We sell camera aircraft online to hobby pilots who fly from fields and clearings without a runway. We want a small fixed-wing drone that takes off and lands vertically, about 10,000 a year, sent by parcel.

1. It carries 50 g of camera and video transmitter. The camera looks ahead and level in hover and in forward flight.
2. It cruises on its wing at 15 to 20 m/s and can hover for 15 minutes on one charge.
3. It uses our existing battery: 14.4 V, 3 Ah, 40 A lithium-ion, 72 x 38 x 38 mm, 200 g, with an XT60 plug. The camera is the common 19 mm micro size with M2 side screws.
4. Flying mass is at most 750 g, span 850 mm, length 750 mm and height 200 mm.
5. It withstands a 4 g pull-up, and a landing on grass without an undercarriage. We may sell an undercarriage later, so leave a firm place for one under the belly.
6. The buyer takes wings and tail off by hand. No piece in the box is longer than 400 mm.
7. Fitting a wing leaves no loose leads to plug in. A broken wing or tail can be replaced at home, since we don't want whole aircraft returned.
8. In its box it survives a 1 m drop.
9. It flies in dry weather and full sun, with a red light on the left tip and a green one on the right.
10. It sells in the middle of the market, so cost matters, but not above flying well.
11. The maker is a model aircraft and drone firm. It can mould, machine, cast, print, cut sheet and lay up composites in house or nearby, and buys electronics, drives and hardware from the usual suppliers.

## Design

## What the numbers ask for

I design for 680 g, or 6.7 N; at the brief's 750 g the forces grow by a tenth. The load cases are:

- **Pull-up at 4 g:** 13.3 N on each wing.
- **Tail-first landing:** three times the weight, 20 N, under the tail.
- **Hover:** 6.7 N of lift, with thrust to spare for control.
- **Parcel:** every piece under 400 mm, with few thin edges.

Places below are y aft from the nose and x out from the centre line, in mm.

## Lifting and cruising with the same motors

| Choice | Options | Decision |
|---|---|---|
| Lift | Two tilting front rotors and a fixed rear one | Chosen: three drives, level camera, one stopped propeller in cruise |
| | Four lift rotors and a pusher | Two more drives add 48 g, two tilt servos save 22 g; four propellers stand idle in the airstream |
| | Tail-sitter | The camera points at the sky in hover |
| Airframe | Moulded bead foam | Chosen: a solid wing of about 0.5 L weighs 23 g at 45 g/L |
| | Plastic shell, 1.2 thick | The wings' skins alone weigh about 220 g |
| | Ribs and film | Much handwork at 10,000 a year; film tears in a parcel |
| Tail | Plug-in boom | Chosen |
| | Tail in one with the pod | 648 long, so it breaks the 400 limit |

The front rotors stand at x ±127, y 91, and the rear one at y 418. The 127 propellers clear the pod by over 20 and the fin by over 30. With the balance point estimated at y 174, the rear rotor carries (174 − 91) / 327 = 25 %. That is 1.7 N, and 2.5 N for each front rotor.

Thrust differences give roll and pitch. Opposite tilt gives yaw: 2 x 2.5 N x sin 15° x 0.127 m = 0.16 N m. In cruise, the difference in front thrust replaces a rudder.

## Wing and spar

Each panel tapers from 170 to 103 over 325, so both give 8.9 dm². At 15 m/s they need a lift coefficient of 0.54.

The wing sits at 4° to the pod, so that the camera looks level in mid-cruise. At 17.5 m/s the coefficient is 0.40. The wing gives about 0.075 a degree and lifts nothing at −1.4°, so it needs 0.40 / 0.075 − 1.4 = 4°. At 1.5° the camera would look up by over 2° there, and by over 4° at 15 m/s. I estimate that the elevator trims this with 3° of its 20°, which needs a test.

A 6 x 4 carbon tube, 360 long, passes through the pod into a sleeve in each wing. In the pull-up the root moment is 13.3 N x 0.149 m = 2.0 N m, and the stress 2,000 / 17 mm³ = 117 MPa, or 129 at 750 g. Pultruded carbon tube stands 600 or more. Beyond the spar's end at x 180, foam and a 2 mm carbon rod carry about 0.6 N m. That needs a test.

In hover, a front rotor at 5 N pulls 84 ahead of the spar. Root lugs 80 apart take this twist with about 5 N each.

## A wing that plugs itself in

The root fitting has two plain lugs, two barbs and an eight-blade connector. A sprung latch in the pod drops behind both barbs, and a tab inside the bay releases it. Two blades for each battery pole carry 14 A. The motor's 12 A and the servos' 1.9 A at stall share the ground pair, so it is almost fully used. Blades rarely share evenly: the pair's heating must be measured, and a connector with more blades fitted if it runs hot.

The latch needs room to drop in, so a fitted wing can slide 0.7 along its spar. The blades slide too; if a vibration test shows that this wears their contacts, the play must be cut.

## Tail boom

The boom is a 12 x 10.8 aluminium tube. A collar squeezes a slotted socket onto it, a key stops it turning, and a bead clicks into a groove at full depth. In the tail-first landing the groove sees 20 N x 214 mm / 38 mm³ = 112 MPa. 7075-T6 yields near 500 MPa. The same moment presses on the foam round the socket with up to 6 x 4,300 N mm / (15.6 x 42²) = 0.9 MPa. Foam this light crushes near 0.25 MPa, so it won't stand that. The socket must bear on far more foam, with a length and width to be worked out and tested; this adds weight behind the balance point.

## Torque on each axis

| Axis | Needed | Available |
|---|---|---|
| Tilt | 1.7 N cross-flow (a third of full thrust) plus 0.25 N weight, at 32 mm: 0.06 N m | 0.12 rated, 0.25 peak |
| Front rotor, hover | 0.057 x 2.7 / 5 = 0.031 N m for 2.7 N, with the full 50 g | 0.035 rated; about 5 N thrust at 0.057 peak |
| Aileron, 20 m/s | 0.3 x 245 Pa x 0.0104 m² x 0.045 m: 0.034 N m | 0.06 rated, 0.13 peak |
| Elevator, 20 m/s | by the same sum, 0.023 N m | 0.08 rated, 0.18 peak |

The tilt servo drives one cheek of the motor cradle directly. A 3 x 7 x 3 flanged bearing carries the other, so the servo's output isn't a lone cantilever.

The surfaces hinge on 0.05 PET film. Its edges turn up into grooves, where the cement works in shear rather than peel.

## Pieces, materials and processes

| Family | Material | Process | What it asks of the shape |
|---|---|---|---|
| Pod halves, hatch, wings, tail surfaces | EPP foam | Steam moulding | Pockets open toward the mould; 2.4 to 3 trailing edges |
| Root and tail fittings, wing sockets, horns | PA6 | Injection moulding | Draft, thin even walls |
| Cradles, nacelle lids, boom socket, rear motor mount | PA6-GF30 | Injection moulding | Stiff; bearing seat reamed, socket turned |
| Nacelles, lenses, vent and rear covers | PC | Injection moulding | 1.2 walls; rounded inside corners in the nacelles |
| Camera housing, belly plate | ASA | Injection moulding | Stands sun |
| Wing latches | Acetal | Injection moulding | Slides on nylon |
| Boom, collar | 7075-T6, 6061-T6 | Sawn, turned, milled, anodised | Holes in one set-up |
| Rails, battery tray | Plywood, 2 mm | Laser | Flat; rows of screw holes |
| Hinges, wing films, servo covers | PET film | Die cutting | Flat blanks; the hinges' edges are then turned up hot |

At 10,000 a year I expect the moulds to pay for themselves, which the costing must show. Motors, propellers, speed controllers, servos, carbon, connectors and radios are bought.

## Power and leads

Three motors at 12 A draw 36 A. Stalled servos add 4.5 A x 5 V / 14.4 V = 1.6 A, so with the radios it is about 38 A of the pack's 40 A. That is close: the peak must be measured with the new motors, and limited if it comes out higher. Wing leads lie in open grooves: a peel-off film covers those to the nacelle, and slits grip the thin ones. The rear motor's and elevator servo's leads run inside the boom. The three phases of each front motor hang in a loop round the tilt axis. Air enters beside the camera and leaves through the top vent and under the tail cone. The front speed controllers sit in nearly closed nacelles, so their temperature must be measured.

## Assembly and service

1. Glue the pod halves round the boom socket; add rails, radios, camera and boards.
2. Fit the wing sockets, each with its latch and board.
3. Build the tail on its boom, push it in and tighten the collar.
4. Slide in the spar. Build each wing complete, then push it on until it latches.
5. Fit propellers, battery and hatch.

The battery tray moves in steps of 6 to trim the balance. To remove the tail, the owner pulls four plugs in the bay and loosens the collar. Servo covers peel off.

## Check against the brief

The model that follows doesn't yet have the larger boom socket or new propellers; both hold up its release.

| Need | Verdict |
|---|---|
| 50 g payload, level camera | Level in hover and, by the sum above, at 17.5 m/s; about 2° nose-up at 15 m/s and 1° nose-down at 20 m/s, to be tested. May the view lean that far? The fitted units weigh 11 g; a full 50 g moves the balance 39 x 150 / 719 = 8 mm forward, to be tested |
| Cruise 15 to 20 m/s | Lift met: at 15 m/s and 750 g the coefficient is 0.60, and such a wing stalls near 1; drag and top speed to be tested |
| Hover 15 min | Missed: 43 Wh / 160 W = 16 min to an empty pack, but with the full 50 g and a fifth of the charge kept, 0.8 x 43 Wh / (160 W x (719 / 680)^1.5) = 12 min. Larger, slower propellers with motors to suit must bring hover to 0.8 x 43 Wh / 0.25 h = 138 W; their size is to be worked out, and they cost clearance and weight |
| Battery and camera fit | Met: the 38 wide pack lies in a 53 wide bay with 2 of room above, and plugs into an XT60; the 19 camera sits between cheeks 19.3 apart, on M2 side screws |
| 750 g | To be weighed: 719 g with the full 50 g is an estimate with 45 g/L foam; the larger socket, propellers and motors, together with any denser foam, may add at most 31 g |
| 850 x 750 x 200 | Met: 730 x 648 x 170 |
| 4 g pull-up | Spar met; the foam round its sleeves and the outer wing to be tested |
| Grass landing | Boom met; missed by the foam round its socket; the socket and the skid to be tested |
| Place for an undercarriage | The belly plate gives the seat, and two posts in it take 2 mm tapping screws from below; their strength, and the plate's hold on the foam, are to be tested |
| Apart by hand, 400 at most | Met; the spar is longest at 360 |
| No loose wing leads, home replacement | Met: the eight blades join as the wing latches; the tail needs only its collar and four plugs |
| 1 m boxed drop | To be tested, once the box and its inserts are drawn |
| Dry weather, sun | To be tested; boards and servos are unsealed |
| Tip lights | Met |
| Middle price | Not costed; moulds, bought parts and handwork must be priced before release |

The trade-offs I keep:

- **Foam density:** the foam fills about 1.7 L, so each extra 10 g/L adds 17 g and moves the balance aft. Density must be checked on delivery.
- **Hatch loop:** it lets go at about 4.5 N, below the aircraft's weight, so it opens the hatch but can't carry the aircraft.
- **Hover time:** a fifth of the charge is held back from it, as an empty pack drops the aircraft. The controller counts the charge through the power board. It warns the pilot when only that fifth is left and, at a tenth, lands the aircraft by itself, with the pilot still able to steer it clear of people. A count alone takes a half-used or aged pack for a full one, so low voltage under load sets off the same two steps; both voltages are to be found by discharge tests. With the full 50 g, the last tenth hovers for 4.3 Wh / 174 W = 89 s; sinking from 120 m at 2 m/s takes 60 s. The software for this isn't in the model yet, and is to be tested in flight.

design.py (build123d, millimetres) builds the pieces and their assembly, and ends with product, the parts list, where each made piece names the folder of its shop programs. Its other words: bodies: what moves as one, the first standing still; joins: how the copies of a body hold; joints: a tree, each at 0 in the pose drawn; stops: copies that meet at the end of a range; loops: pins that close a linkage; springs: their two ends; cables: drawn only; order: each copy with the way it comes from, and how far; show: about six seconds of the product at work; flexes: a piece that bends as the hinge; yearly: how many are made in a year; spec: the ratings, loads, sizes and flows of such a product; drives: what moves each axis; tools: tool points with their payload; balances: it walks, flies, swims or balances. Part 1 of 4:

FILE: design.py
"""X runs along the span toward the left wing, y aft from the nose, z up from the belly."""

import math
from bisect import bisect
from functools import cache
from itertools import accumulate

from build123d import *


DRAFT = 1  # plastics
FOAM_DRAFT = 2
SHUT_DRAFT = 4  # where a mould's halves shut on each other
WALL = 1.2  # moulded shells
BLEND = WALL / 2  # in the nacelle's inside corners, which would crack if sharp
GATE_RELIEF, GATE_RELIEF_WIDE = 0.8, 5  # room in the foam for the vestige of a moulding's gate
GLUE = 0.1  # bond line
SEAM = 0.3  # between foam pieces that come apart
POD_WALL, POD_SKIN = 6, 4  # the pod's shell; its keel and the hatch

# Pod. Rows: y, half width, belly, crown, fullness above and below the widest line
BOOM_Z = 43  # boom axis, and the pod's widest line
POD_LENGTH = 340
POD_ROWS = (
    (0, 18, 36, 51, 3.5, 3),
    (2, 24, 26, 53, 3.5, 3),
    (6, 27, 17, 55, 3.5, 3.5),
    (14, 30, 10, 58, 3.5, 4),
    (28, 33, 6, 63, 3.5, 4),
    (60, 38, 4, 74, 3.5, 4),
    (105, 42, 1, 82, 3.5, 4),
    (155, 44, 0, 85, 3.5, 4),
    (205, 44, 3, 83, 3.2, 3.5),
    (250, 41, 9, 78, 3, 3),
    (290, 32, 18, 71, 2.6, 2.6),
    (320, 21, 26, 63, 2.2, 2.2),
    (POD_LENGTH, 12, 31, 55, 2, 2),
)

# Wing, about the root's leading edge on the centre line; heights are parts of the chord
WING_Y, WING_Z, INCIDENCE = 128, 52.6, 4  # the camera looks level at 17.5 m/s
ROOT_X, TIP_X = 40, 365
ROOT_CHORD = 170
LEAD_SWEEP, TRAIL_SWEEP = 5.5, -6.2
WING_ABOVE, WING_BELOW = 0.073, 0.042
TRAILING_EDGE, TAIL_EDGE = 2.4, 3  # of the wing and of the thinner tail: the least that beads fill
TIP_RAKE = 3
# Rows of a rounded tip: inward from the tip, trimmed off the nose, trimmed off the tail, part of the thickness
WING_TIP = ((12, 0, 0, 1), (8, 1, 0, 0.93), (5, 3, 1, 0.8), (2.5, 7, 4, 0.6), (1, 11, 10, 0.42), (0.3, 15, 18, 0.25))

# Tailplane and fin, about the front of the tail fitting on the boom axis
TAIL_Y = 502
TAIL_LEAD, TAIL_TRAIL = 20, 118
TAIL_HALF_SPAN, TAIL_SWEEP, TAIL_RAKE = 160, 6.5, -3
TAIL_THICK = 0.045
TAIL_TIP = ((9, 0, 0, 1), (6, 0.5, 0, 0.96), (3.5, 2, 0, 0.86), (1.5, 4, 0.5, 0.7), (0.4, 7, 1, 0.54), (0, 10, 2, 0.4))
DECK_Z, FOOT_TOP, FIN_TOP = 10, 23, 127
FIN_LEAD, FIN_CHORD = 2, 103  # on the deck
FIN_LEAD_SWEEP, FIN_TRAIL_SWEEP = 34, 19.5
FIN_THICK = 0.052
FIN_TIP = ((5, 0, 0, 1), (3, 0.3, 0, 0.93), (1.5, 1, 0, 0.75), (0.4, 2.5, 0.3, 0.5), (0, 4, 1, 0.3))
FOOT_END, FIN_HEEL = 76, (110, 19)
FOOT_NOTCH, FOOT_ROOF, FOOT_FLOOR = (35, 60), 17.5, 18.8
FIN_TENON = ((1.6, 17), (3, 24), (3, 60), (2.6, 73))

# Pod openings
HATCH_FRONT, HATCH_REAR, HATCH_LOBE_END, HATCH_LOBE = 60, 238, 257, 26
HATCH_LOW, HATCH_HIGH, HATCH_STEP = 61, 70, (103, 125)
TONGUE_HALF, TONGUE_LENGTH, TONGUE_THICK = 8, 7, 4.5
HATCH_ROOM, HATCH_LUG_Y = ((31, 65), (32, 130), (31, 234), (20, 238), (20, 250)), (206, 224)
BAY_NOTCH = (30, (76, 106), 3)  # in the bay's rim beside the battery: half width, ends, depth
BAY_PLAN, LEDGE_Z = ((26.5, 63), (26.5, 235), (19, 251)), 17
# The room inside the shell, seen from the side: under the nose deck, beside the bay and in the tail cone
POD_ROOM = ((20, LEDGE_Z), (64, LEDGE_Z), (64, 23), (236, 23), (236, LEDGE_Z), (252, LEDGE_Z), (252, 5), (296, 5), (296, 53), (270, 53), (270, 64), (246, 64), (246, 37), (121, 37), (121, 55), (64, 55), (64, 62), (45, 62), (45, 44), (20, 44))
POD_PEGS, PEG_D, PEG_LENGTH = ((9, 49.5), (314, 58)), 4, 3  # they locate the halves
TROUGH_HALF, TROUGH_END = 14, 234
OUTLET_HALF, OUTLET_Y, OUTLET_Z = 19, (256, 283), 33  # cooling air leaves under the tail cone
NOSE_RECESS, NOSE_DEPTH = ((17, 4), (22.5, 44)), 15
CHIN_END = 40
TUNNEL = ((16.5, 13.5), (20.3, 42))
CAMERA_Z, CAMERA_SIDE, CAMERA_Y, CAMERA_SCREW_Y, LENS_D = 31, 19, (9, 22), 18.5, 12  # micro camera, 19 mm cheeks
VENT_AT, VENT_SLOPE, VENT_PLAN = (16, 56.8), 19, ((14.5, 0), (18.5, 30))
VENT_SLOTS, VENT_PITCH = 7, 3.2
VIDEO_Y, VIDEO_Z, VIDEO_SIDE, VIDEO_AIR = 31, 49, 20, 14
GPS_COVER_AT, GPS_COVER_SLOPE, GPS_COVER_PLAN = (273, 72), -11.5, ((16, 0), (12, 33))
GPS_Y, GPS_Z, GPS_SIDE = 293, 58, 18
BELLY_Y, BELLY_TOP, BELLY_WALL = (110, 137), 12, 1
BELLY_GATE_X = 38.2  # in the plate's rear edge
BELLY_POSTS, BELLY_POST_TOP = ((0, 117), (0, 130)), 9  # for an undercarriage's screws; on the seam, where the foam's mould can form their holes
GRIP_Y, GRIP_SEAT, GRIP_WIDE, GRIP_THICK = (160, 204), 81.5, 9, 3.4
GRIP_LOOP, GRIP_BAR = ((167, 82), (198, 82), (205, 96), (176, 96)), 2.5
GRIP_MOUTH = 5.4  # it leaves the spar at about 4.5 N, before the aircraft lifts

# Bay
PLY = 2
RAIL_X, RAIL_WIDE, RAIL_Y, RAIL_PITCH, RAIL_HOLES, RAIL_PILOT = 21, 10, (64, 234), 6, 28, 1.5  # any hole takes a tapping screw
RAIL_TOP = LEDGE_Z + PLY
BATTERY_Y, BATTERY_LENGTH, BATTERY_SIDE, CELL_R = 86, 72, 38, 9  # four 18650 cells
TRAY_SCREW_Y, TRAY_WAIST, STRAP_WIDE = (68, 116), 10, 20  # the tray goes one or two holes aft to trim the balance
BOARD, BOARD_CORNER, LEAD_HOLE = 1.2, 2, 1.6
POWER_Y, POWER_SIZE, POWER_HOLE_Y = 155, (52, 40), 15
XT60_Y, XT60_PITCH, XT60_PIN, XT60_HIGH = -1, 7.2, 4.3, 16  # AMASS XT60: minus at its chamfered end, toward -x
FEED_Y, FEED_X, XT30_PITCH, XT30_HOLE, XT30_HIGH = 16.3, {"left": 11.6, "right": -11.6, "rear": 0}, 5, 2.7, 10  # AMASS XT30: minus toward -x
POWER_PORT, PORT_HIGH = (22, 5), 4.3  # JST SH
SERVO_PORT, SERVO_PORT_HIGH = (12.5, -15), 8  # JST PH, one for each wing's servo supply
HEADER_HIGH, PLUG_HIGH = 8, 16.5  # a 2.54 servo header or a 2 mm bullet, bare and with its plug
CONTROL_Y, CONTROL_SIDE, CONTROL_HOLES = 206, 36, 30.5  # 30.5 mm flight controller pattern
CASE_SIDE, CASE_HIGH, CASE_BOARD_Z, CASE_EAR_Y = 41, 11, 5, 24
PORT_OUT, PORT_WINDOW = 15, (5.2, 23.4)
PORTS = {  # the controller's sockets, one for each unit
    "power": (7, -PORT_OUT), "video": (-2, -PORT_OUT), "camera": (-9, -PORT_OUT), "left": (PORT_OUT, -5.5), "radio": (PORT_OUT, 5.5),
    "satellite": (7.6, PORT_OUT), "rear": (-0.4, PORT_OUT), "elevator": (-7.8, PORT_OUT - 0.5), "right": (-PORT_OUT, -5.5), "usb": (-PORT_OUT, 6),
}
ESC_SIZE = (12, 23, 4.5)
RECEIVER_Y, RECEIVER_SIZE = 243, (18, 11, 3.5)

# Thread-forming screws: size, pilot, clearance
SMALL_SCREW, SCREW, LONG_SCREW = (1.7, 1.35, 2), (2, 1.6, 2.2), (2.2, 1.75, 2.4)
POST_D = 4

# Wing root. Places along the chord count from the connector
ROOT_NOTCH = 18  # in the foam, for the connector's board
ROOT_PLAN = ((ROOT_X, -8), (ROOT_X, 114), (36, 136), (26.5, 176))
SPAR_Y, SPAR_Z, SPAR_D, SPAR_BORE, SPAR_LENGTH, SLEEVE_D = 47, 2, 6, 6.25, 360, 7
PLUG_Y = 74
FITTING_PLAN, FITTING_WALL, FITTING_BEVEL = ((0, -50), (8, -49.8), (20, -40), (20, 31), (12, 38.7), (0, 39)), 1.5, (4.5, 0.7)
LUGS, BARBS, LUG_SIZE, LUG_LENGTH = (-47, 33), (-39, 25), (2, 5), 4.5
BARB_LENGTH, BARB_HOOK = 10, 1.4
BARB_POINT, SLOT_LEAD = (1.5, 4), 0.6  # chamfers that turn a wing in from 2.5 degrees off
PLUG_WINDOW, BLADES, BLADE_PITCH = (29, 10), 8, 2.54
ROOT_BOARD, ROOT_POST_Y, ROOT_BOARD_OUT = (11, 42), 17.5, 8
ROOT_PAD_Y, ROOT_PORTS = 13.5, {"supply": -5.5, "signals": 5.5}
WING_PORTS = {"motor": -8.1, "tilt": -2.7, "aileron": 2.7, "light": 8.1}  # a servo header for each unit
SOCKET_Y, SOCKET_HALF, SOCKET_PLATE = (-53, 40), 7.2, 1.8
LATCH_THICK, LATCH_TRAVEL, LATCH_Y, LATCH_HALF, LATCH_TAB = 2, 2, (-44, 30.5), 5.7, 19
BARB_ROOM = 0.6  # past the latch, which floats and rocks on its rails as it drops behind the hooks
BARB_CATCH = SOCKET_PLATE + LATCH_THICK + BARB_ROOM
SPRING_D, SPRING_WIRE, SPRING_FREE, SPRING_DEEP = 3.4, 0.4, 10.5, 6.3  # 3.2 N shut, 5.6 N pressed
SPRING_FITTED = LATCH_Y[0] - SOCKET_Y[0] - WALL

# Control surfaces
AILERON_X, HORN_X, HORN_Y = (92, 326), 209, 107  # the hinge line at the horn
AILERON_SEAT, AILERON_TOP_SEAT = -3.4, 4.2
ELEVATOR_HALF, ELEVATOR_Y, ELEVATOR_SEAT, ELEVATOR_TOP_SEAT = 131, 83, -2.9, 2.3
HINGE_GAP, HINGE_BEVEL, END_GAP, THROW = 1, 12, 1.5, 20
FILM, FILM_WIDE = 0.05, 8
FILM_LEG, FILM_BEND, FILM_GROOVE = 2.5, 0.2, 1  # both its edges turn up into grooves, where the cement works in shear
HORN_HIGH, HORN_THICK, HORN_ROOT, HORN_BASE, HORN_WIDE, HORN_STEM, STEM_LENGTH = 13, 1.4, 3, (6.5, 18.5), 6, (9.5, 15.5), 10.5
WIRE, WIRE_HOLE, Z_BEND, Z_TAIL = 1.2, 1.25, 4, 3.5
ROD_THREAD, ROD_PITCH, ROD_SHORT = 9, 0.25, 9  # M1.2; the rod ends short of the horn, in a clevis that sets the neutral by +-2
CLEVIS_D, CLEVIS_BARREL, CLEVIS_ARM = 3.2, (7, 15), 0.8
AILERON_ROD = 45
SERVO_SIZE, SERVO_BOSS, SERVO_LUGS, SERVO_LUG_Z, ARM, ARM_Z = (11.5, 21.3, 20.6), 2, 28, -6, 13, 2.2  # 5 g class servo
SERVO_SEAT, SERVO_COVER_THICK = -5.4, 0.35
STIFFENER_D, STIFFENER_AHEAD, STIFFENER_X, STIFFENER_Z = 2, 15, (-140, 125), -2.4
TAIL_ROD_Y, TAIL_ROD_Z, TAIL_ROD_HALF = 73.5, -2, 140
LEAD_GROOVE_Y, LEAD_GROOVE_Z, NOTCH_END, NOTCH_HALF = 82, -0.5, 26, 7

# Wing leads: a well behind the root board and a channel to the nacelle, both under a peel-off film; slits grip the thin leads
WELL_PLAN = ((10, -16.5), (34, -16.5), (46, -8), (46, 11), (34, 16.5), (10, 16.5))  # from the connector
FILM_PLAN, COVER_FILM = ((61, 53), (112, 53), (116, 48), (138, 48), (138, 87), (84, 87), (76, 95), (61, 95)), 0.125
WELL_ROOF, SERVO_SLIT, LIGHT_SLIT = 6.2, 2, 1.2

# Tip light
LENS_PLAN, LIGHT_AT = ((357, 20), (357, 70), (360, 77), (372, 81), (372, 20)), (52, 1.2)

# Nacelle, about the tilt axis
TILT_X, TILT_AHEAD, TILT_ABOVE = 127, 37, 6
TILT_RANGE = (-15, 90)
TILT_SERVO, TILT_SERVO_X = (12, 23, 20.6), -11.7
NACELLE_HALF, NACELLE_TOP, NACELLE_NOSE = 11.2, 7.2, -7.5
# Rows: y, half width, height, chamfer
NACELLE_ROWS = ((NACELLE_NOSE, 11.2, 7.2, 1.2), (22, 11.2, 7.2, 1.2), (27, 11.2, 7.2, 3.2), (50, 11.2, 7.2, 3.2), (62, 10, 7.2, 3.4), (72, 5.5, 7.2, 1.5), (83, 4.5, 7, 0.8))
NACELLE_ROOM = ((17, 9.9, 6, 0.6), (22, 9.9, 6, 0.6), (27, 9.9, 6, 2.5), (50, 9.9, 6, 2.5), (63, 8.3, 6, 2.5))
LID_TONGUE = 2
LID_ROWS = ((NACELLE_NOSE, 11.2, -TILT_ABOVE - LID_TONGUE, 0.4), (16, 11.2, -TILT_ABOVE - LID_TONGUE, 0.4), (27, 11.2, -9.2, 1.8), (50, 11.2, -11.4, 2.8), (62, 10, -12.3, 2.8))
LID_ROOM = ((22, 9.9, -7, 0.5), (27, 9.9, -8, 1.2), (50, 9.9, -10.2, 2.2), (60, 8.8, -11, 2.2))
SHOULDER_X, SHOULDER_Y = 13.8, (-4, 16)
SADDLE_PLAN = ((19, 38), (19, 62), (9, 84))
SPINE_HALF, SPINE_Y, CROSS_RIB = 3.2, (63, 68), (71, 0.6)  # a sunk field leaves two ribs on the nacelle's tail; a low rib crosses them
NACELLE_SCREWS = ((-7, 19.1), (7, 19.1))  # their posts stop the servo aft
EAR_SCREW, EAR_TOP, EAR_FOOT = (-13.3, 11), -4.2, -10.6  # with the next, it draws the lid up under the servo
SHOULDER_SCREW = (11.4, 5)  # from below
TILT_BOSS, TILT_PLAY, TILT_SERVO_EDGE = 9, 0.05, 0.6  # the case's edges need this radius to seat in the pocket
SADDLE_SCREWS, SADDLE_POST, SADDLE_SEAT = ((-15, 57), (15, 57)), -9.9, -11.7  # through the wing from below
LEAD_SLOT = (2.8, 17.6, 26)
NACELLE_ESC_Y = 40
CHEEK_IN, CHEEK_OUT, CHEEK_HALF, CHEEK_BOSS = 14.6, 17.5, 7, 5.4
CRADLE_Z, PLATE = 12.2, 2
HUB_X, HUB_FLATS, HUB_LENGTH, HUB_SCREWS, HUB_PAD = (-13, -16.7), 6, 9, (-2.5, 2.5), 1  # the servo's splined horn, with two M2
BEARING = (3, 7, 3, 8.1, 0.8)  # F683ZZ: bore, outside, width, flange, flange width
BEARING_PRESS = 0.05  # in a reamed seat
INSERT = (4, 4)  # M3 brass insert; it stands proud as the inner ring's shoulder

# Rotors
BELL_D, BELL_Z, MOTOR_BASE_D, MOTOR_BASE, MOTOR_PCD, PROP_SEAT = 23, (4.5, 13), 19.5, 3.5, 16, 15.3  # 1806 outrunner, 4 x M2
PROP_D, PROP_PITCH, PROP_HUB, PROP_SCREWS, PROP_PILOT = 127, 66, 5, 5, 1.5  # 5126 propeller, T-mount
BLADE_ROWS = ((4, 6, 2.4), (10, 9, 1.8), (20, 13.5, 1.4), (32, 14.5, 1.2), (46, 12, 1), (57, 8, 0.8), (PROP_D / 2, 3, 0.6))  # radius, chord, thickness
PROP_ANGLES = (40, 48, 36)  # left, right, rear

# Boom
REAR_Y = 418
BOOM_D, BOOM_BORE = 12, 10.8
BOOM_FRONT, BOOM_END = 303, 527
BOOM_KEY, KEY_FLARE = (2, 15), (6, 4.3)  # the notch's mouth turns the boom in from 20 degrees off
BOOM_SLOT = (6.6, REAR_Y - 26, REAR_Y - 12)
BOOM_GROOVE_D, BOOM_GROOVE_Y, BEAD_RAMP = 11.6, (8.6, 11.8), 0.6  # from the pod's end: the jaws' bead clicks in at full depth, and the collar locks it there
SADDLE_PEG = (2.3, 1.4)  # it places the rear motor and keeps it upright
GROMMET_WALL, GROMMET_LIP = 0.9, 0.6
SOCKET_OUT, SOCKET_BODY = 12.5, 15.6
SOCKET_DEEP, SOCKET_FLANGE, SOCKET_THREAD = 42, (9.4, 1), (2.5, 7)
SOCKET_BORE, SOCKET_KEY, SOCKET_STOP = 12.04, 1.8, BOOM_FRONT - POD_LENGTH + BOOM_KEY[1] - 0.6  # the key's end stops the boom
COLLAR_THREAD, COLLAR_PITCH, COLLAR_D, COLLAR_Y, COLLAR_CONE = 16, 1, 18.5, (2.2, 14.5), ((7.4, 9.7), (6.7, SOCKET_OUT))  # M16 x 1
COLLAR_OUTSIDE = ((COLLAR_D / 2 - 0.4, COLLAR_Y[0]), (COLLAR_D / 2, COLLAR_Y[0] + 0.4), (COLLAR_D / 2, 9), (7.8, COLLAR_Y[1]))
COLLAR_INSIDE, COLLAR_RELIEF, COLLAR_TAPPED = ((7.5, 9.3), (6.2, COLLAR_Y[1])), 16.3, (3.7, 8.4)  # 1.2 of travel closes the jaws by 0.6
MOUNT_TOP, CLAMP_WIDE, CLAMP_HALF, CLAMP_SCREW_X, CLAMP_GAP, CLAMP_EAR = 8.8, 6, 11, 8.6, 0.4, 5

# Tail fittings. Rows as for the pod
FAIRING_ROWS = ((0, 8, -8, 9.2, 2.4, 2.1), (10, 9.5, -10, 10.5, 3, 2.6), (27, 10.5, -11.3, 10.5, 4, 5), (54, 10.5, -11.3, 10.5, 4, 5), (66, 9, -10, 10.5, 4, 4), (77, 6, -7, 10.3, 4, 3))
FAIRING_NOSE, FAIRING_RIBS, TAIL_GAP = 6, (18, 24), 0.4  # the front screw squeezes the boom between ribs
TAIL_FLANGE, FLANGE_BOSS = ((10, 17), (24, 46), (24, 54), (9, 74)), (19, 50, 3.5)  # the boss's place and diameter
TAIL_NOTCH_HALF, TAIL_NOTCH_END = 7.5, 69.5
TAIL_SERVO_Y, TAIL_SCREW_Y, TAIL_SCREW_Z = 48, (18, 66), -8.3
SKID_PROFILE, SKID_TAB, SKID_THICK = ((48.5, -11.3), (50, -16.5), (54, -20), (60.5, -21.5), (57.5, -17), (56.5, -11.3)), (49, 54), 3
SKID_FOOT = (4, (46, 57.5), 0.9)  # half width, ends, thickness

# Frames
WING = Location((0, WING_Y, WING_Z), (-INCIDENCE, 0, 0))
TAIL = Location((0, TAIL_Y, BOOM_Z))
NACELLE = Location((TILT_X, -TILT_AHEAD, TILT_ABOVE))  # in the wing
ROOT = Location((ROOT_X, PLUG_Y, SPAR_Z), (0, 90, 0))  # in the wing, z outboard
AILERON_HINGE = Location((HORN_X, HORN_Y, AILERON_SEAT), (0, 0, TRAIL_SWEEP))  # in the wing, on the film's seat
WING_FLAT = Location((0, 0, -8.2), (1.3, -0.4, 0))  # in the wing, the film's seat
ELEVATOR_HINGE = Location((0, ELEVATOR_Y, ELEVATOR_SEAT))  # in the tail
VENT = Location((0, *VENT_AT), (VENT_SLOPE, 0, 0))
GPS_COVER = Location((0, *GPS_COVER_AT), (GPS_COVER_SLOPE, 0, 0))
SPAR = (WING * Location((0, SPAR_Y, SPAR_Z))).position
SERVO_Z = SERVO_SEAT + SERVO_SIZE[0] / 2 - AILERON_SEAT  # aileron servo's shaft, from the hinge
SERVO_Y = -math.sqrt(AILERON_ROD**2 - SERVO_Z**2)
ELEVATOR_ROD = ELEVATOR_Y - TAIL_SERVO_Y
TAIL_SERVO_Z = ELEVATOR_TOP_SEAT + HORN_HIGH - Z_BEND / 2 - ARM_Z
TAIL_LUG_Y = [TAIL_SERVO_Y - (SERVO_SIZE[1] - SERVO_SIZE[0]) / 2 + way * SERVO_LUGS / 2 for way in (-1, 1)]
BOOM_PEG_HOLE, BOOM_GROOVE = REAR_Y - BOOM_FRONT, [POD_LENGTH + y - BOOM_FRONT for y in BOOM_GROOVE_Y]
BOOM_CROSS_HOLE = TAIL_Y + TAIL_SCREW_Y[0] - BOOM_FRONT
MOTOR_HOLES = [(u * MOTOR_PCD / math.sqrt(8), v * MOTOR_PCD / math.sqrt(8)) for u in (-1, 1) for v in (-1, 1)]
CONTROL_SCREWS = [(u * CONTROL_HOLES / 2, v * CONTROL_HOLES / 2) for u in (-1, 1) for v in (-1, 1)]
CASE_EARS = [(u * RAIL_X, v * CASE_EAR_Y) for u in (-1, 1) for v in (-1, 1)]
POWER_SCREWS = [(u * RAIL_X, v * POWER_HOLE_Y) for u in (-1, 1) for v in (-1, 1)]
XT60_PINS = [(u * XT60_PITCH / 2, XT60_Y) for u in (-1, 1)]
FEED_PINS = {name: (x + XT30_PITCH / 2, x - XT30_PITCH / 2) for name, x in FEED_X.items()}  # plus, minus
TRAY_SCREWS = [(u * RAIL_X, y - BATTERY_Y) for u in (-1, 1) for y in TRAY_SCREW_Y]
BASE = (Align.CENTER, Align.CENTER, Align.MIN)


def tan(degrees):
    return math.tan(math.radians(degrees))


def polygon(points, plane=Plane.XY, radius=0):
    """A sketch through corner points, with rounded corners if a radius is given."""
    with BuildSketch(plane) as sketch:
        Polygon(*points, align=None)
        if radius:
            fillet(sketch.vertices(), radius)
    return sketch.sketch


def rectangle(u0, u1, v0, v1, plane=Plane.XY, radius=0):
    return polygon([(u0, v0), (u1, v0), (u1, v1), (u0, v1)], plane, radius)


def discs(d, centres, plane=Plane.XY):
    with BuildSketch(plane) as sketch:
        with Locations(*centres):
            Circle(d / 2)
    return sketch.sketch


def both_sides(points):
    """An outline that is symmetric about its second axis, from one half."""
    return [*points, *((-u, v) for u, v in reversed(points) if u)]


def at_x(x):
    """Sketch plane with y and z, facing +x."""
    return Plane.YZ.offset(x)


def at_y(y):
    """Sketch plane with x and z, facing the nose."""
    return Plane.XZ.offset(-y)


def at_z(z):
    return Plane.XY.offset(z)


def even(rows, count):
    """Rows at even steps, on curves that pass through the given ones and never overshoot them."""
    steps = [math.hypot(b[0] - a[0], 3 * max(abs(v - u) for u, v in zip(a[1:4], b[1:4]))) for a, b in zip(rows, rows[1:])]
    rates = [[(v - u) / h for u, v in zip(a, b)] for a, b, h in zip(rows, rows[1:], steps)]
    slopes = [rates[0], *([2 * p * q / (p + q) if p * q > 0 else 0 for p, q in zip(a, b)] for a, b in zip(rates, rates[1:])), rates[-1]]
    run, out = [0, *accumulate(steps)], []
    for i in range(count):
        s = i * run[-1] / (count - 1)
        k = min(bisect(run, s), len(steps)) - 1
        t, h = (s - run[k]) / steps[k], steps[k]
        weights = ((1 + 2 * t) * (1 - t) ** 2, t * t * (3 - 2 * t), t * (1 - t) ** 2 * h, t * t * (t - 1) * h)
        out.append([sum(w * v for w, v in zip(weights, values)) for values in zip(rows[k], rows[k + 1], slopes[k], slopes[k + 1])])
    return out


def hull_section(y, half, low, high, full_above, full_below, mid, draft):
    """A full oval across y, widest at mid, with draft both ways from there."""
    edges = []
    for rise, power in ((high - mid, full_above), (low - mid, full_below)):
        lean = tan(draft) * abs(rise)
        fine = []
        for k in range(401):
            cos, up = math.cos(k * math.pi / 400), math.sin(k * math.pi / 400) ** (2 / power) if 0 < k < 400 else 0
            fine.append(Vector((half - lean * up) * math.copysign(abs(cos) ** (2 / power), cos), y, mid + rise * up))
        run = [0, *accumulate((b - a).length for a, b in zip(fine, fine[1:]))]
        spots = [(bisect(run, s := run[-1] * k / 12) - 1, s) for k in range(1, 12)]
        points = [fine[0], *(fine[i] + (fine[i + 1] - fine[i]) * ((s - run[i]) / (run[i + 1] - run[i])) for i, s in spots), fine[-1]]
        ways = [Vector(-lean, 0, way * rise).normalized() * (run[-1] / 12) for way in (1, -1)]
        edges.append(Edge.make_spline(points, ways, parameters=list(range(13)), scale=False))
    return Wire(edges)


@cache
def pod_skin(grow=0):
    rows = even(POD_ROWS, 36)
    return Solid.make_loft([hull_section(y, w + grow, low - grow, high + grow, a, b, BOOM_Z, FOAM_DRAFT) for y, w, low, high, a, b in rows])


def aerofoil(plane, lead, trail, above, below, edge=TRAILING_EDGE, grow=0):
    """A section with the NACA four-digit thickness form and a blunt trailing edge, moved outward by grow; a shrunk one has its nose and tail cut off."""
    chord = trail - lead

    def point(u, high):
        s = u * u
        form = 2.969 * u - 1.26 * s - 3.516 * s**2 + 2.843 * s**3 - 1.036 * s**4
        return Vector(lead + chord * s, high * form + math.copysign(edge / 2, high) * s**3)

    sides, stations = [], (0, 0.06, 0.14, 0.25, 0.4, 0.55, 0.7, 0.85, 1) if grow >= 0 else (0.25, 0.4, 0.55, 0.7, 0.88)
    for high in (above, -below):
        ways = [(point(u + 1e-4, high) - point(u - 1e-4, high)) / 2e-4 for u in stations]
        outward = [Vector(-w.Y, w.X).normalized() * math.copysign(1, high) for w in ways]
        points = [point(u, high) + n * grow for u, n in zip(stations, outward)]
        sides.append(Edge.make_spline(points, [ways[0] * (1 + max(grow, 0) / 3), ways[-1]], parameters=list(stations), scale=False))
    return plane * Wire([*sides, *(Edge.make_line(sides[0] @ end, sides[1] @ end) for end in ((1,) if grow >= 0 else (0, 1)))])


def wing_lead(x):
    return (x - ROOT_X) * tan(LEAD_SWEEP)


def wing_trail(x):
    return ROOT_CHORD + (x - ROOT_X) * tan(TRAIL_SWEEP)


def wing_section(x, grow=0, nose=0, tail=0, full=1, rake=0):
    lead, chord = wing_lead(x), wing_trail(x) - wing_lead(x)
    plane = Plane((x, lead, 0), x_dir=(-tan(rake), 1, 0), z_dir=(1, tan(rake), 0))
    return aerofoil(plane, nose, chord - tail, WING_ABOVE * chord * full, WING_BELOW * chord * full, TRAILING_EDGE * math.sqrt(full), grow)


@cache
def wing_panel(x0, x1, grow=0, grow_outboard=None):
    """The straight part of the left wing between two stations."""
    return Solid.make_loft([wing_section(x0, grow), wing_section(x1, grow if grow_outboard is None else grow_outboard)], ruled=True)


@cache
def wing_skin():
    tip = [wing_section(TIP_X + 1 - inward, 0, nose, tail, full, TIP_RAKE) for inward, nose, tail, full in WING_TIP]
    return Solid.make_loft([wing_section(ROOT_X - 16), tip[0]], ruled=True).fuse(Solid.make_loft(tip))


def tail_section(x, grow=0, nose=0, tail=0, full=1, rake=0):
    lead = TAIL_LEAD + abs(x) * tan(TAIL_SWEEP)
    chord, rake = TAIL_TRAIL - lead, rake if x > 0 else -rake
    plane = Plane((x, lead, 0), x_dir=(-tan(rake), 1, 0), z_dir=(1, tan(rake), 0))
    high = TAIL_THICK * chord * full
    return aerofoil(plane, nose, chord - tail, high, high, TAIL_EDGE * full**0.25, grow)


@cache
def tail_middle(half, grow):
    return Solid.make_loft([tail_section(x, grow) for x in (-half, 0, half)], ruled=True)


@cache
def tail_skin():
    tips = [[tail_section(side * (TAIL_HALF_SPAN - inward), 0, nose, tail, full, TAIL_RAKE) for inward, nose, tail, full in TAIL_TIP] for side in (-1, 1)]
    return Solid.make_loft([tips[0][0], tail_section(0), tips[1][0]], ruled=True).fuse(*(Solid.make_loft(tip) for tip in tips))


def fin_section(z, grow=0, nose=0, tail=0, full=1):
    lead = FIN_LEAD + (z - DECK_Z) * tan(FIN_LEAD_SWEEP)
    trail = FIN_LEAD + FIN_CHORD + (z - DECK_Z) * tan(FIN_TRAIL_SWEEP)
    high = FIN_THICK * (trail - lead) * full
    return aerofoil(Plane((0, 0, z), x_dir=(0, 1, 0), z_dir=(0, 0, 1)), lead + nose, trail - tail, high, high, TAIL_EDGE * math.sqrt(full), grow)


@cache
def fin_skin():
    tip = [fin_section(FIN_TOP - inward, 0, nose, tail, full) for inward, nose, tail, full in FIN_TIP]
    return Solid.make_loft([fin_section(DECK_Z - 1), tip[0]], ruled=True).fuse(Solid.make_loft(tip))


def mirrored(left):
    with BuildPart() as right:
        mirror(left, about=Plane.YZ)
    return right.part


def strip(a, b, wide, plane):
    """A straight groove's outline from a to b."""
    side = (Vector(b) - Vector(a)).normalized().cross(Vector(0, 0, wide / 2))
    return polygon([tuple(p)[:2] for p in (Vector(a) - side, Vector(b) - side, Vector(b) + side, Vector(a) + side)], plane)


def rod_groove(d, y, z, plane, lean=FOAM_DRAFT):
    """The section of a groove that takes a rod from below."""
    with BuildSketch(plane) as sketch:
        with Locations((y, z)):
            Circle(d / 2)
            Polygon((-d / 2, 0), (-d / 2 - 12 * tan(lean), -12), (d / 2 + 12 * tan(lean), -12), (d / 2, 0), align=None)
    return sketch.sketch


# ---------------------------------------------------------------- pod


def hatch_space(gap, lean):
    """What the hatch takes of the pod; its seams lean outward by lean."""
    top = 100
    front, rear = HATCH_FRONT + gap, HATCH_REAR - gap
    with BuildPart() as space:
        side = [(front - (top - HATCH_LOW) * tan(lean), top), (front, HATCH_LOW), (HATCH_STEP[0], HATCH_LOW), (HATCH_STEP[1], HATCH_HIGH), (rear, HATCH_HIGH), (rear + (top - HATCH_HIGH) * tan(lean), top)]
        extrude(polygon(side, Plane.YZ), 60, both=True)
        fillet([e for e in space.edges().filter_by(Axis.X) if HATCH_STEP[0] - 1 < e.center().Y < HATCH_STEP[1] + 1], 20)
        extrude(rectangle(gap - HATCH_LOBE, HATCH_LOBE - gap, HATCH_REAR - 12, HATCH_LOBE_END - gap, at_z(HATCH_HIGH), 8), 20, taper=-lean)
    return space.part


def bay_space():
    with BuildPart() as space:
        extrude(rectangle(-TROUGH_HALF, TROUGH_HALF, BAY_PLAN[0][1] + 0.5, TROUGH_END, at_z(LEDGE_Z)), -LEDGE_Z, taper=FOAM_DRAFT)
        add(pod_skin(-POD_SKIN - 0.5), mode=Mode.INTERSECT)
        extrude(polygon(both_sides(BAY_PLAN), at_z(LEDGE_Z)), 70, taper=-FOAM_DRAFT)
        half, ends, deep = BAY_NOTCH
        extrude(rectangle(-half, half, *ends, at_z(HATCH_LOW - deep)), 2 * deep)
    return space.part


def shell_space():
    with BuildPart() as space:
        extrude(polygon(POD_ROOM, Plane.YZ), 45, both=True, taper=DRAFT)
        add(pod_skin(-POD_WALL), mode=Mode.INTERSECT)
    return space.part


def cover_seat(frame, plan):
    """A shallow recess with upright walls and a sloping floor."""
    corners = [(frame * Location((u + 0.4, v + (0.5 if v else -0.6), 0))).position for u, v in plan]
    with BuildPart() as space:
        extrude(polygon(both_sides([(p.X, p.Y) for p in corners]), at_z(min(p.Z for p in corners) - 1), 2), 30)
        split(bisect_by=Plane(frame), keep=Keep.TOP)
    return space.part


def video_space():
    half = VIDEO_SIDE / 2 + 0.5
    with BuildPart() as space:
        add(cover_seat(VENT, VENT_PLAN))
        extrude(rectangle(-half, half, VIDEO_Y - half, VIDEO_Y + half, at_z(VIDEO_Z)), 22, taper=-FOAM_DRAFT)
        extrude(rectangle(-VIDEO_AIR, VIDEO_AIR, VIDEO_Y - 6, VIDEO_Y + 7, at_z(TUNNEL[1][1] - 3)), 32, taper=-DRAFT)  # air passes under and beside the transmitter
    return space.part


def gps_space():
    half = GPS_SIDE / 2 + 0.5
    with BuildPart() as space:
        add(cover_seat(GPS_COVER, GPS_COVER_PLAN))
        extrude(rectangle(-half, half, GPS_Y - half - 7, GPS_Y + half, at_z(GPS_Z)), 18, taper=-FOAM_DRAFT)
        extrude(rectangle(-4, 4, GPS_Y - half - 6, GPS_Y + half - 1, at_z(GPS_Z)), BOOM_Z + 2 - GPS_Z, taper=FOAM_DRAFT)
    return space.part


def nose_space():
    """Camera recess and the air tunnel into the bay."""
    with BuildPart() as space:
        loft([polygon(both_sides([(u + grow, v + way * grow) for (u, v), way in zip(NOSE_RECESS, (-1, 1))]), at_y(y), 5) for y, grow in ((NOSE_DEPTH, 0), (-5, 0.7))], ruled=True)
        extrude(polygon(both_sides(TUNNEL), at_y(NOSE_DEPTH), 4), NOSE_DEPTH - BAY_PLAN[0][1] - 1, taper=DRAFT)
    return space.part


def chin_space():
    with BuildPart() as space:
        loft([rectangle(-16.5, 16.5, -5, 10.5, at_y(NOSE_DEPTH - 1)), rectangle(-12, 12, -5, 4.5, at_y(CHIN_END))], ruled=True)
    return space.part


def tongue_space():
    """The hatch's tongue bears on the roof of this notch in the nose deck."""
    with BuildPart() as space:
        extrude(rectangle(HATCH_FRONT - TONGUE_LENGTH - 1, HATCH_FRONT + 2, HATCH_LOW - 1, HATCH_LOW + TONGUE_THICK + 0.1, Plane.YZ), TONGUE_HALF + 0.3, both=True, taper=0.6)
    return space.part


def socket_body(grow=0):
    """The part of the boom socket that lies in the foam, along z from the pod's end; two keys keep it from turning."""
    with BuildPart() as body:
        extrude(discs(SOCKET_BODY + 2 * grow, [(0, 0)]), -SOCKET_DEEP, taper=0.6)
        extrude(rectangle(-9.2 - grow, 9.2 + grow, -1.2 - grow, 1.2 + grow), -SOCKET_DEEP / 2 - grow, taper=DRAFT)
    return body.part


BOOM_SOCKET = Location((0, POD_LENGTH, BOOM_Z), (-90, 0, 0))


def boom_space():
    with BuildPart() as space:
        add(BOOM_SOCKET * socket_body(GLUE))
        extrude(discs(12.5, [(0, BOOM_Z)], at_y(POD_LENGTH - SOCKET_DEEP + 1)), 8, taper=DRAFT)
    return space.part


def saddle_space():
    """The left wing's seat in the pod, with the socket's pocket and the window behind it."""
    lead, trail = wing_lead(ROOT_X + 3), wing_trail(ROOT_X - 10)
    with BuildPart() as space:
        add(Solid.make_loft([aerofoil(at_x(x), lead - 0.5, trail, WING_ABOVE * ROOT_CHORD, WING_BELOW * ROOT_CHORD, grow=grow) for x, grow in ((20, 0.1), (100, 2))], ruled=True))
        extrude(polygon([(10, -8), *ROOT_PLAN, (10, 176)]), 20, both=True, mode=Mode.SUBTRACT)
        seat = Plane(ROOT).offset(-ROOT_BOARD_OUT - GLUE)
        extrude(rectangle(-SOCKET_HALF, SOCKET_HALF, *SOCKET_Y, seat), 12, taper=-DRAFT)
        extrude(rectangle(-GATE_RELIEF_WIDE / 2, GATE_RELIEF_WIDE / 2, SOCKET_Y[1] - 1, SOCKET_Y[1] + GATE_RELIEF, Plane(ROOT).offset(-SOCKET_PLATE - 1)), 6, taper=-DRAFT)  # clears the socket's gate
        extrude(rectangle(WALL - SOCKET_HALF, SOCKET_HALF - WALL, LATCH_Y[0] - LATCH_TRAVEL - 1, SOCKET_Y[1] - 4, seat), -7, taper=DRAFT)
    return WING * space.part


def outlet_space():
    with BuildPart() as space:
        extrude(rectangle(-OUTLET_HALF, OUTLET_HALF, *OUTLET_Y, radius=4), OUTLET_Z, taper=DRAFT)
    return space.part


def belly_space():
    with BuildPart() as space:
        extrude(rectangle(-50, 50, BELLY_Y[0] - GLUE, BELLY_Y[1] + GLUE, at_z(BELLY_TOP + GLUE)), -20, taper=-FOAM_DRAFT)
        add(pod_skin(-BELLY_WALL - GLUE), mode=Mode.SUBTRACT)
        extrude(discs(POST_D + 2 * GLUE, BELLY_POSTS), BELLY_POST_TOP + GLUE)
        extrude(rectangle(BELLY_Y[1] - 0.5, BELLY_Y[1] + GATE_RELIEF, BELLY_TOP - 1.3, BELLY_TOP + 0.4, at_x(BELLY_GATE_X - 1.5)), 10, taper=-DRAFT)  # clears the plate's gate
    return space.part


def inner_spaces():
    """All that opens on the pod's seam."""
    return hatch_space(0, FOAM_DRAFT), bay_space(), shell_space(), nose_space(), chin_space(), video_space(), tongue_space(), gps_space(), boom_space(), outlet_space()


def pod_pegs(grow=0):
    with BuildPart() as pegs:
        extrude(discs(PEG_D + 2 * grow, POD_PEGS, Plane.YZ), PEG_LENGTH + 3 * grow, taper=FOAM_DRAFT)
    return pegs.part


@cache
def pod_side():
    """The left side of the pod, from the seam."""
    with BuildPart() as side:
        add(pod_skin())
        for space in (*inner_spaces(), saddle_space(), belly_space()):
            add(space, mode=Mode.SUBTRACT)
        split(bisect_by=Plane.YZ, keep=Keep.TOP)
    return side.part


def make_left_pod_half():
    with BuildPart() as half:
        add(pod_side())
        add(pod_pegs(GLUE), mode=Mode.SUBTRACT)
    return half.part


def make_right_pod_half():
    with BuildPart() as half:
        mirror(pod_side(), about=Plane.YZ)
        add(pod_pegs())
    return half.part


def hatch_hollow():
    """It leaves a spine under the grip, and the roots of the two lugs."""
    with BuildPart() as space:
        extrude(polygon(both_sides(HATCH_ROOM), at_z(HATCH_LOW - 1), 3), 30, taper=FOAM_DRAFT)
        add(pod_skin(-POD_SKIN), mode=Mode.INTERSECT)
        extrude(rectangle(-GRIP_WIDE / 2 - POD_SKIN, GRIP_WIDE / 2 + POD_SKIN, GRIP_Y[0] - POD_SKIN, GRIP_Y[1] + POD_SKIN, at_z(GRIP_SEAT - POD_SKIN), 3), 10, taper=-FOAM_DRAFT, mode=Mode.SUBTRACT)
        for side in (-1, 1):
            extrude(rectangle(side * 21.5, side * 40, HATCH_LUG_Y[0] - 0.5, HATCH_LUG_Y[1] + 0.5, at_z(HATCH_LOW - 2), 2), 30, taper=-FOAM_DRAFT, mode=Mode.SUBTRACT)
    return space.part


def make_hatch():
    with BuildPart() as hatch:
        add(pod_skin())
        add(hatch_space(SEAM, -FOAM_DRAFT), mode=Mode.INTERSECT)
        extrude(rectangle(-TONGUE_HALF, TONGUE_HALF, HATCH_FRONT - TONGUE_LENGTH, HATCH_FRONT + 3, at_z(HATCH_LOW)), TONGUE_THICK, taper=8)
        add(hatch_hollow(), mode=Mode.SUBTRACT)
        half = BAY_PLAN[1][0] + (HATCH_HIGH - LEDGE_Z) * tan(FOAM_DRAFT) - SEAM
        for side in (-1, 1):  # lugs that centre it in the bay
            extrude(rectangle(side * (half - 6), side * half, *HATCH_LUG_Y, at_z(HATCH_HIGH), 2), -4, taper=10)
        extrude(rectangle(-GRIP_WIDE / 2 - GLUE, GRIP_WIDE / 2 + GLUE, GRIP_Y[0] - 0.2, GRIP_Y[1] + 0.2, at_z(GRIP_SEAT)), 8, taper=-FOAM_DRAFT, mode=Mode.SUBTRACT)
        extrude(rectangle(-2, 2, SPAR.Y - 5, SPAR.Y + 5, at_z(HATCH_HIGH - 0.1)), 14, taper=-FOAM_DRAFT, mode=Mode.SUBTRACT)
    return hatch.part


def make_hatch_grip():
    """The loop on the hatch. Its stem ends in a fork that snaps over the spar."""
    with BuildPart() as grip:
        with BuildSketch(Plane.YZ):
            Polygon(*GRIP_LOOP, align=None)
            offset(amount=-GRIP_BAR, kind=Kind.INTERSECTION, mode=Mode.SUBTRACT)
            fillet(vertices().group_by(Axis.Y)[-1], 1.2)
            with Locations((SPAR.Y, SPAR.Z)):
                Rectangle(6, GRIP_SEAT + 1 - SPAR.Z, align=(Align.CENTER, Align.MIN))
                Circle(SPAR_D / 2 + 1.3)
                Circle(SPAR_D / 2, mode=Mode.SUBTRACT)
                Polygon(*both_sides([(GRIP_MOUTH / 2, 0), (GRIP_MOUTH / 2, -1.7), (4, -4.5)])[::-1], align=None, mode=Mode.SUBTRACT)
        extrude(amount=GRIP_THICK / 2, both=True)
        foot = [(GRIP_Y[0], GRIP_SEAT), (GRIP_Y[1], GRIP_SEAT), (GRIP_Y[1], GRIP_SEAT + 1.6), (GRIP_Y[0], GRIP_SEAT + 3.4)]
        extrude(polygon(foot, Plane.YZ), GRIP_WIDE / 2, both=True, taper=0.6)
    return grip.part


def make_belly_plate():
    """The seat for an optional undercarriage."""
    with BuildPart() as plate:
        add(pod_skin())
        extrude(rectangle(-50, 50, *BELLY_Y, at_z(BELLY_TOP)), -14, taper=DRAFT, mode=Mode.INTERSECT)
        add(pod_skin(-BELLY_WALL), mode=Mode.SUBTRACT)
        extrude(discs(POST_D, BELLY_POSTS, at_z(BELLY_WALL)), BELLY_POST_TOP - BELLY_WALL, taper=0.6)
        extrude(discs(SCREW[1], BELLY_POSTS), BELLY_POST_TOP - 1, mode=Mode.SUBTRACT)
    return plate.part


def hump(plan, top, high, wall):
    """A low faceted dome on a cover's plate, or the room under it."""
    (front, y0), (rear, y1) = plan
    (half, t0), (half_rear, t1) = top
    edge = 1.5 + wall
    foot = polygon(both_sides([(front - edge, y0 + edge), (rear - edge, y1 - edge)]), at_z(WALL - 0.1 if not wall else -0.1))
    with BuildPart() as dome:
        loft([foot, polygon(both_sides([(half, t0), (half_rear, t1)]), at_z(high - wall))], ruled=True)
    return dome.part


VENT_HUMP = (VENT_PLAN, ((11, 11), (11.5, 21)), 3.8)
GPS_HUMP = (GPS_COVER_PLAN, ((10.5, 7), (8, 26)), 3.4)


def make_vent_cover():
    with BuildPart() as cover:
        extrude(polygon(both_sides(VENT_PLAN), radius=2), WALL)
        add(hump(*VENT_HUMP, 0))
        add(hump(*VENT_HUMP, WALL), mode=Mode.SUBTRACT)
        with BuildSketch():
            with Locations((0, 7)), GridLocations(VENT_PITCH, 0, VENT_SLOTS, 1):
                SlotOverall(7.5, 1.5, rotation=90)
        extrude(amount=5, mode=Mode.SUBTRACT)
    return cover.part


def make_rear_cover():
    with BuildPart() as cover:
        extrude(polygon(both_sides(GPS_COVER_PLAN), radius=2), WALL)
        add(hump(*GPS_HUMP, 0))
        add(hump(*GPS_HUMP, WALL), mode=Mode.SUBTRACT)
    return cover.part


def lens_hood_room(grow=0):
    with BuildPart() as room:
        loft([rectangle(-half - grow, half + grow, -half - grow, half + grow, at_z(z + grow), r) for half, z, r in ((9.3, 5, 2), (9.2, 7.5, 2), (7.6, 10.7, 3.5))], ruled=True)
    return room.part


def make_camera_housing():
    """Along z from the recess's floor toward the nose, about the lens."""
    inner, front, rear = CAMERA_SIDE / 2 + 0.15, NOSE_DEPTH - 3, NOSE_DEPTH - CAMERA_Y[1]
    with BuildPart() as housing:
        extrude(polygon(both_sides([(17.8, 11.5 - CAMERA_Z), (22.3, 43.8 - CAMERA_Z)]), radius=5), WALL)
        box = inner + 1.75
        loft([rectangle(-half, half, -half, half, at_z(z), r) for half, z, r in ((box, 1, 2), (box - 0.3, front - 4.5, 2), (box - 2.8, front, 4))], ruled=True)
        for side in (-1, 1):
            extrude(rectangle(side * inner, side * (inner + 1.5), -5, 5), rear, taper=0.5)
        extrude(rectangle(-inner - 0.05, inner + 0.05, -inner - 0.05, inner + 0.05), NOSE_DEPTH - CAMERA_Y[0] + 0.3, taper=0.6, mode=Mode.SUBTRACT)
        add(lens_hood_room(), mode=Mode.SUBTRACT)
        extrude(discs(LENS_D + 0.6, [(0, 0)]), front, mode=Mode.SUBTRACT)
        with BuildSketch(Plane.YZ):  # open slots for the camera's side screws
            with Locations((0, NOSE_DEPTH - CAMERA_SCREW_Y - 3)):
                SlotCenterToCenter(6, SCREW[2], rotation=90)
        extrude(amount=15, both=True, mode=Mode.SUBTRACT)
        for side in (-1, 1):  # air inlets
            extrude(rectangle(side * 12.6, side * 16.6, -9, 7, radius=1.5), WALL, mode=Mode.SUBTRACT)
    return housing.part


def make_rail():
    with BuildPart() as rail:
        with BuildSketch():
            RectangleRounded(RAIL_WIDE, RAIL_Y[1] - RAIL_Y[0], 3)
            with GridLocations(0, RAIL_PITCH, 1, RAIL_HOLES):
                Circle(RAIL_PILOT / 2, mode=Mode.SUBTRACT)
        extrude(amount=PLY)
    return rail.part


def make_battery_tray():
    """The strap goes round its waist."""
    half, end, waist = RAIL_X + 4, BATTERY_LENGTH / 2, STRAP_WIDE / 2 + 1
    with BuildPart() as tray:
        extrude(polygon(both_sides([(half, -end), (half, -waist), (TRAY_WAIST, -waist), (TRAY_WAIST, waist), (half, waist), (half, end)]), radius=2), PLY)
        extrude(discs(SCREW[2], TRAY_SCREWS), PLY, mode=Mode.SUBTRACT)
        extrude(discs(17, [(0, -23), (0, 23)]), PLY, mode=Mode.SUBTRACT)
    return tray.part


def make_controller_case():
    half, roof = CASE_SIDE / 2, CASE_HIGH - WALL
    with BuildPart() as case:
        extrude(rectangle(-half, half, -half, half, radius=3), CASE_HIGH, taper=DRAFT)
        extrude(discs(6, CASE_EARS), 1.5)
        for x, y in CASE_EARS:
            extrude(strip((x, y), (x * 0.86, y * 0.75), 6, Plane.XY), 1.5)
        extrude(rectangle(WALL - half, half - WALL, WALL - half, half - WALL, radius=1.8), roof, taper=DRAFT, mode=Mode.SUBTRACT)
        extrude(discs(POST_D, CONTROL_SCREWS, at_z(CASE_BOARD_Z + BOARD)), roof - CASE_BOARD_Z - BOARD + 0.1, taper=-DRAFT)
        extrude(discs(SMALL_SCREW[1], CONTROL_SCREWS), CASE_HIGH, mode=Mode.SUBTRACT)
        extrude(discs(SCREW[2], CASE_EARS), 1.5, mode=Mode.SUBTRACT)
        with BuildSketch(at_z(roof)):
            with PolarLocations(PORT_OUT, 4):
                RectangleRounded(*PORT_WINDOW, 1)
        extrude(amount=WALL, mode=Mode.SUBTRACT)
    return case.part


def bare_board(size, holes, d):
    with BuildPart() as board:
        with BuildSketch():
            RectangleRounded(*size, BOARD_CORNER)
            with Locations(*holes):
                Circle(d / 2, mode=Mode.SUBTRACT)
        extrude(amount=BOARD)
    return board.part


def make_controller_board():
    return bare_board((CONTROL_SIDE, CONTROL_SIDE), CONTROL_SCREWS, SCREW[2])


def make_power_board():
    with BuildPart() as board:
        add(bare_board(POWER_SIZE, POWER_SCREWS, SCREW[2]))
        extrude(discs(XT60_PIN + 0.2, XT60_PINS), BOARD, mode=Mode.SUBTRACT)
        extrude(discs(XT30_HOLE, [(x, FEED_Y) for poles in FEED_PINS.values() for x in poles]), BOARD, mode=Mode.SUBTRACT)
    return board.part


def make_root_board():
    with BuildPart() as board:
        add(bare_board(ROOT_BOARD, ROOT_POSTS, SCREW[2]))
        extrude(discs(LEAD_HOLE, [(0, -ROOT_PAD_Y), (0, ROOT_PAD_Y)]), BOARD, mode=Mode.SUBTRACT)
    return board.part


def make_wing_board():
    """The root board's outline, with its own copper and sockets."""
    return make_root_board()


# ---------------------------------------------------------------- wing root

ROOT_POSTS = [(0, -ROOT_POST_Y), (0, ROOT_POST_Y)]

def make_wing_socket():
    """A tray in the pod's side, z outboard; it serves both sides."""
    deep, across, along = ROOT_BOARD_OUT, LUG_SIZE[1] / 2 + 0.15, LUG_SIZE[0] / 2 + 0.3
    with BuildPart() as socket:
        extrude(rectangle(-SOCKET_HALF, SOCKET_HALF, *SOCKET_Y), -deep, taper=DRAFT)
        extrude(rectangle(WALL - SOCKET_HALF, SOCKET_HALF - WALL, SOCKET_Y[0] + WALL - 0.05, SOCKET_Y[1] - WALL, at_z(-SOCKET_PLATE)), -deep, taper=-0.6, mode=Mode.SUBTRACT)
        extrude(discs(POST_D, ROOT_POSTS, at_z(-SOCKET_PLATE)), SOCKET_PLATE - deep, taper=0.6)
        extrude(rectangle(-4, 4, LATCH_Y[1], LUGS[1] - along, at_z(-SOCKET_PLATE)), -LATCH_THICK)  # the latch's rest
        extrude(discs(SPRING_D - 1, [(0, -SPRING_DEEP)], at_y(SOCKET_Y[0] + WALL - 0.2)), -1.4)  # spring peg
        extrude(discs(SMALL_SCREW[1], ROOT_POSTS, at_z(-deep)), deep - 1.5, mode=Mode.SUBTRACT)
        with BuildSketch():
            for y0, y1 in ((SOCKET_Y[0] + WALL - 0.05, LUGS[0] + along), (LUGS[1] - along, LUGS[1] + along), *((y - along - BARB_HOOK, y + along) for y in BARBS)):
                with Locations((0, y0)):
                    Rectangle(2 * across, y1 - y0, align=(Align.CENTER, Align.MIN))
            Rectangle(7, 24)
            with Locations((0, SPAR_Y - PLUG_Y)):
                Circle(SPAR_BORE / 2)
        extrude(amount=-SOCKET_PLATE, mode=Mode.SUBTRACT)
        chamfer([e for e in socket.edges().filter_by(GeomType.CIRCLE).group_by(Axis.Z)[-1]], 0.5)
        for y in BARBS:
            extrude(rectangle(-across, across, y - along - BARB_HOOK, y + along, at_z(-SLOT_LEAD)), SLOT_LEAD + 0.1, taper=-40, mode=Mode.SUBTRACT)
    return socket.part


def make_wing_latch():
    """A sprung slider that drops behind both barbs; its tab is pressed forward from the bay."""
    top, low = -SOCKET_PLATE - 0.1, -SOCKET_PLATE - LATCH_THICK
    catches = [y - LUG_SIZE[0] / 2 - 0.1 for y in BARBS]
    with BuildPart() as latch:
        extrude(rectangle(-LATCH_HALF, LATCH_HALF, *LATCH_Y, at_z(top)), low - top)
        for y0, y1 in ((catches[0], ROOT_POST_Y + POST_D / 2 + LATCH_TRAVEL), (catches[1], BARBS[1] + 1.3 + LATCH_TRAVEL)):
            extrude(rectangle(-3.8, 3.8, y0, y1, at_z(top)), low - top, mode=Mode.SUBTRACT)
        for side in (-1, 1):  # rails that run under the board
            extrude(rectangle(side * LATCH_HALF, side * (LATCH_HALF - 1.3), *LATCH_Y, at_z(low)), 0.2 - ROOT_BOARD_OUT - low, taper=DRAFT)
        extrude(rectangle(-LATCH_HALF, LATCH_HALF, LATCH_Y[0], LATCH_Y[0] + 2, at_z(low)), -LATCH_TAB - low, taper=DRAFT)
        for side in (-1, 1):  # gussets behind the tab
            with BuildPart():
                extrude(rectangle(side * LATCH_HALF, side * (LATCH_HALF - 1.3), LATCH_Y[0], LATCH_Y[0] + 12, at_z(low)), -LATCH_TAB - low, taper=DRAFT)
                extrude(polygon([(LATCH_Y[0], low), (LATCH_Y[0] + 11, low), (LATCH_Y[0], -LATCH_TAB)], Plane.YZ), LATCH_HALF, both=True, mode=Mode.INTERSECT)
        extrude(discs(SPRING_D - 1, [(0, -SPRING_DEEP)], at_y(LATCH_Y[0] + 0.2)), 1.4)
    return latch.part


def make_latch_spring():
    with BuildPart() as spring:
        Cylinder(SPRING_D / 2, SPRING_FITTED, align=BASE)
        Cylinder(SPRING_D / 2 - SPRING_WIRE, SPRING_FITTED, align=BASE, mode=Mode.SUBTRACT)
    return spring.part


def root_tenon(grow=0):
    """The thinned foam between the root fitting's flanges."""
    return wing_panel(ROOT_X + FITTING_WALL - grow, ROOT_X + 22, grow - 1.55, grow - 0.65)


def hook_window(y, past=0):
    """The room of the pin that reaches through the root's plate to a barb's hook, and past its face."""
    (thick, high), catch = LUG_SIZE, -BARB_CATCH
    with BuildPart() as window:
        stations = [(z, (z - catch) * tan(SHUT_DRAFT)) for z in (catch - past, FITTING_WALL)]
        loft([rectangle(-high / 2 - grow, high / 2 + grow, y - thick / 2 - BARB_HOOK - grow, y - thick / 2, Plane(ROOT).offset(z)) for z, grow in stations], ruled=True)
    return window.part


def make_left_root_fitting():
    root, (thick, high) = Plane(ROOT), LUG_SIZE
    with BuildPart() as fitting:
        add(wing_panel(ROOT_X - 1, ROOT_X + 24, 0.15))
        extrude(polygon([(ROOT_X + u, PLUG_Y + v) for u, v in FITTING_PLAN]), 20, both=True, mode=Mode.INTERSECT)
        with BuildPart(mode=Mode.SUBTRACT):  # the bevel along the root's edges
            extrude(rectangle(ROOT_X - 1, ROOT_X + FITTING_BEVEL[0], 0, ROOT_CHORD), 20, both=True)
            add(wing_panel(ROOT_X - 1, ROOT_X + FITTING_BEVEL[0] + 0.1, -FITTING_BEVEL[1], -0.01), mode=Mode.SUBTRACT)
        add(root_tenon(), mode=Mode.SUBTRACT)
        extrude(discs(POST_D, ROOT_POSTS, root.offset(1)), ROOT_BOARD_OUT - 1, taper=0.6)
        extrude(discs(SMALL_SCREW[1], ROOT_POSTS, root.offset(1.5)), ROOT_BOARD_OUT, mode=Mode.SUBTRACT)
        for y in LUGS:
            extrude(rectangle(-high / 2, high / 2, y - thick / 2, y + thick / 2, root), -LUG_LENGTH, taper=2)
        catch = ROOT_X - BARB_CATCH
        for y in BARBS:
            y0, y1, tip = PLUG_Y + y - thick / 2, PLUG_Y + y + thick / 2, ROOT_X - BARB_LENGTH
            with BuildPart():
                extrude(polygon([(ROOT_X, y0), (catch, y0), (catch, y0 - BARB_HOOK), (catch - 0.8, y0 - BARB_HOOK), (tip, y0 + 0.6), (tip, y1 - 0.4), (ROOT_X, y1)], at_z(SPAR_Z)), high, both=True)
                side = [(high / 2, 0), (high / 2 - 0.1, BARB_POINT[1] - BARB_LENGTH), (high / 2 - 0.1 - BARB_POINT[0], -BARB_LENGTH)]
                extrude(polygon(both_sides(side), Plane(ROOT * Plane.XZ.location)), 60, both=True, mode=Mode.INTERSECT)
            add(hook_window(y), mode=Mode.SUBTRACT)
        extrude(rectangle(-PLUG_WINDOW[1] / 2, PLUG_WINDOW[1] / 2, -PLUG_WINDOW[0] / 2, PLUG_WINDOW[0] / 2, root), FITTING_WALL, mode=Mode.SUBTRACT)
        extrude(discs(SPAR_D + 0.5, [(0, SPAR_Y - PLUG_Y)], root), FITTING_WALL, taper=5, mode=Mode.SUBTRACT)
    return fitting.part


def make_right_root_fitting():
    return mirrored(make_left_root_fitting())
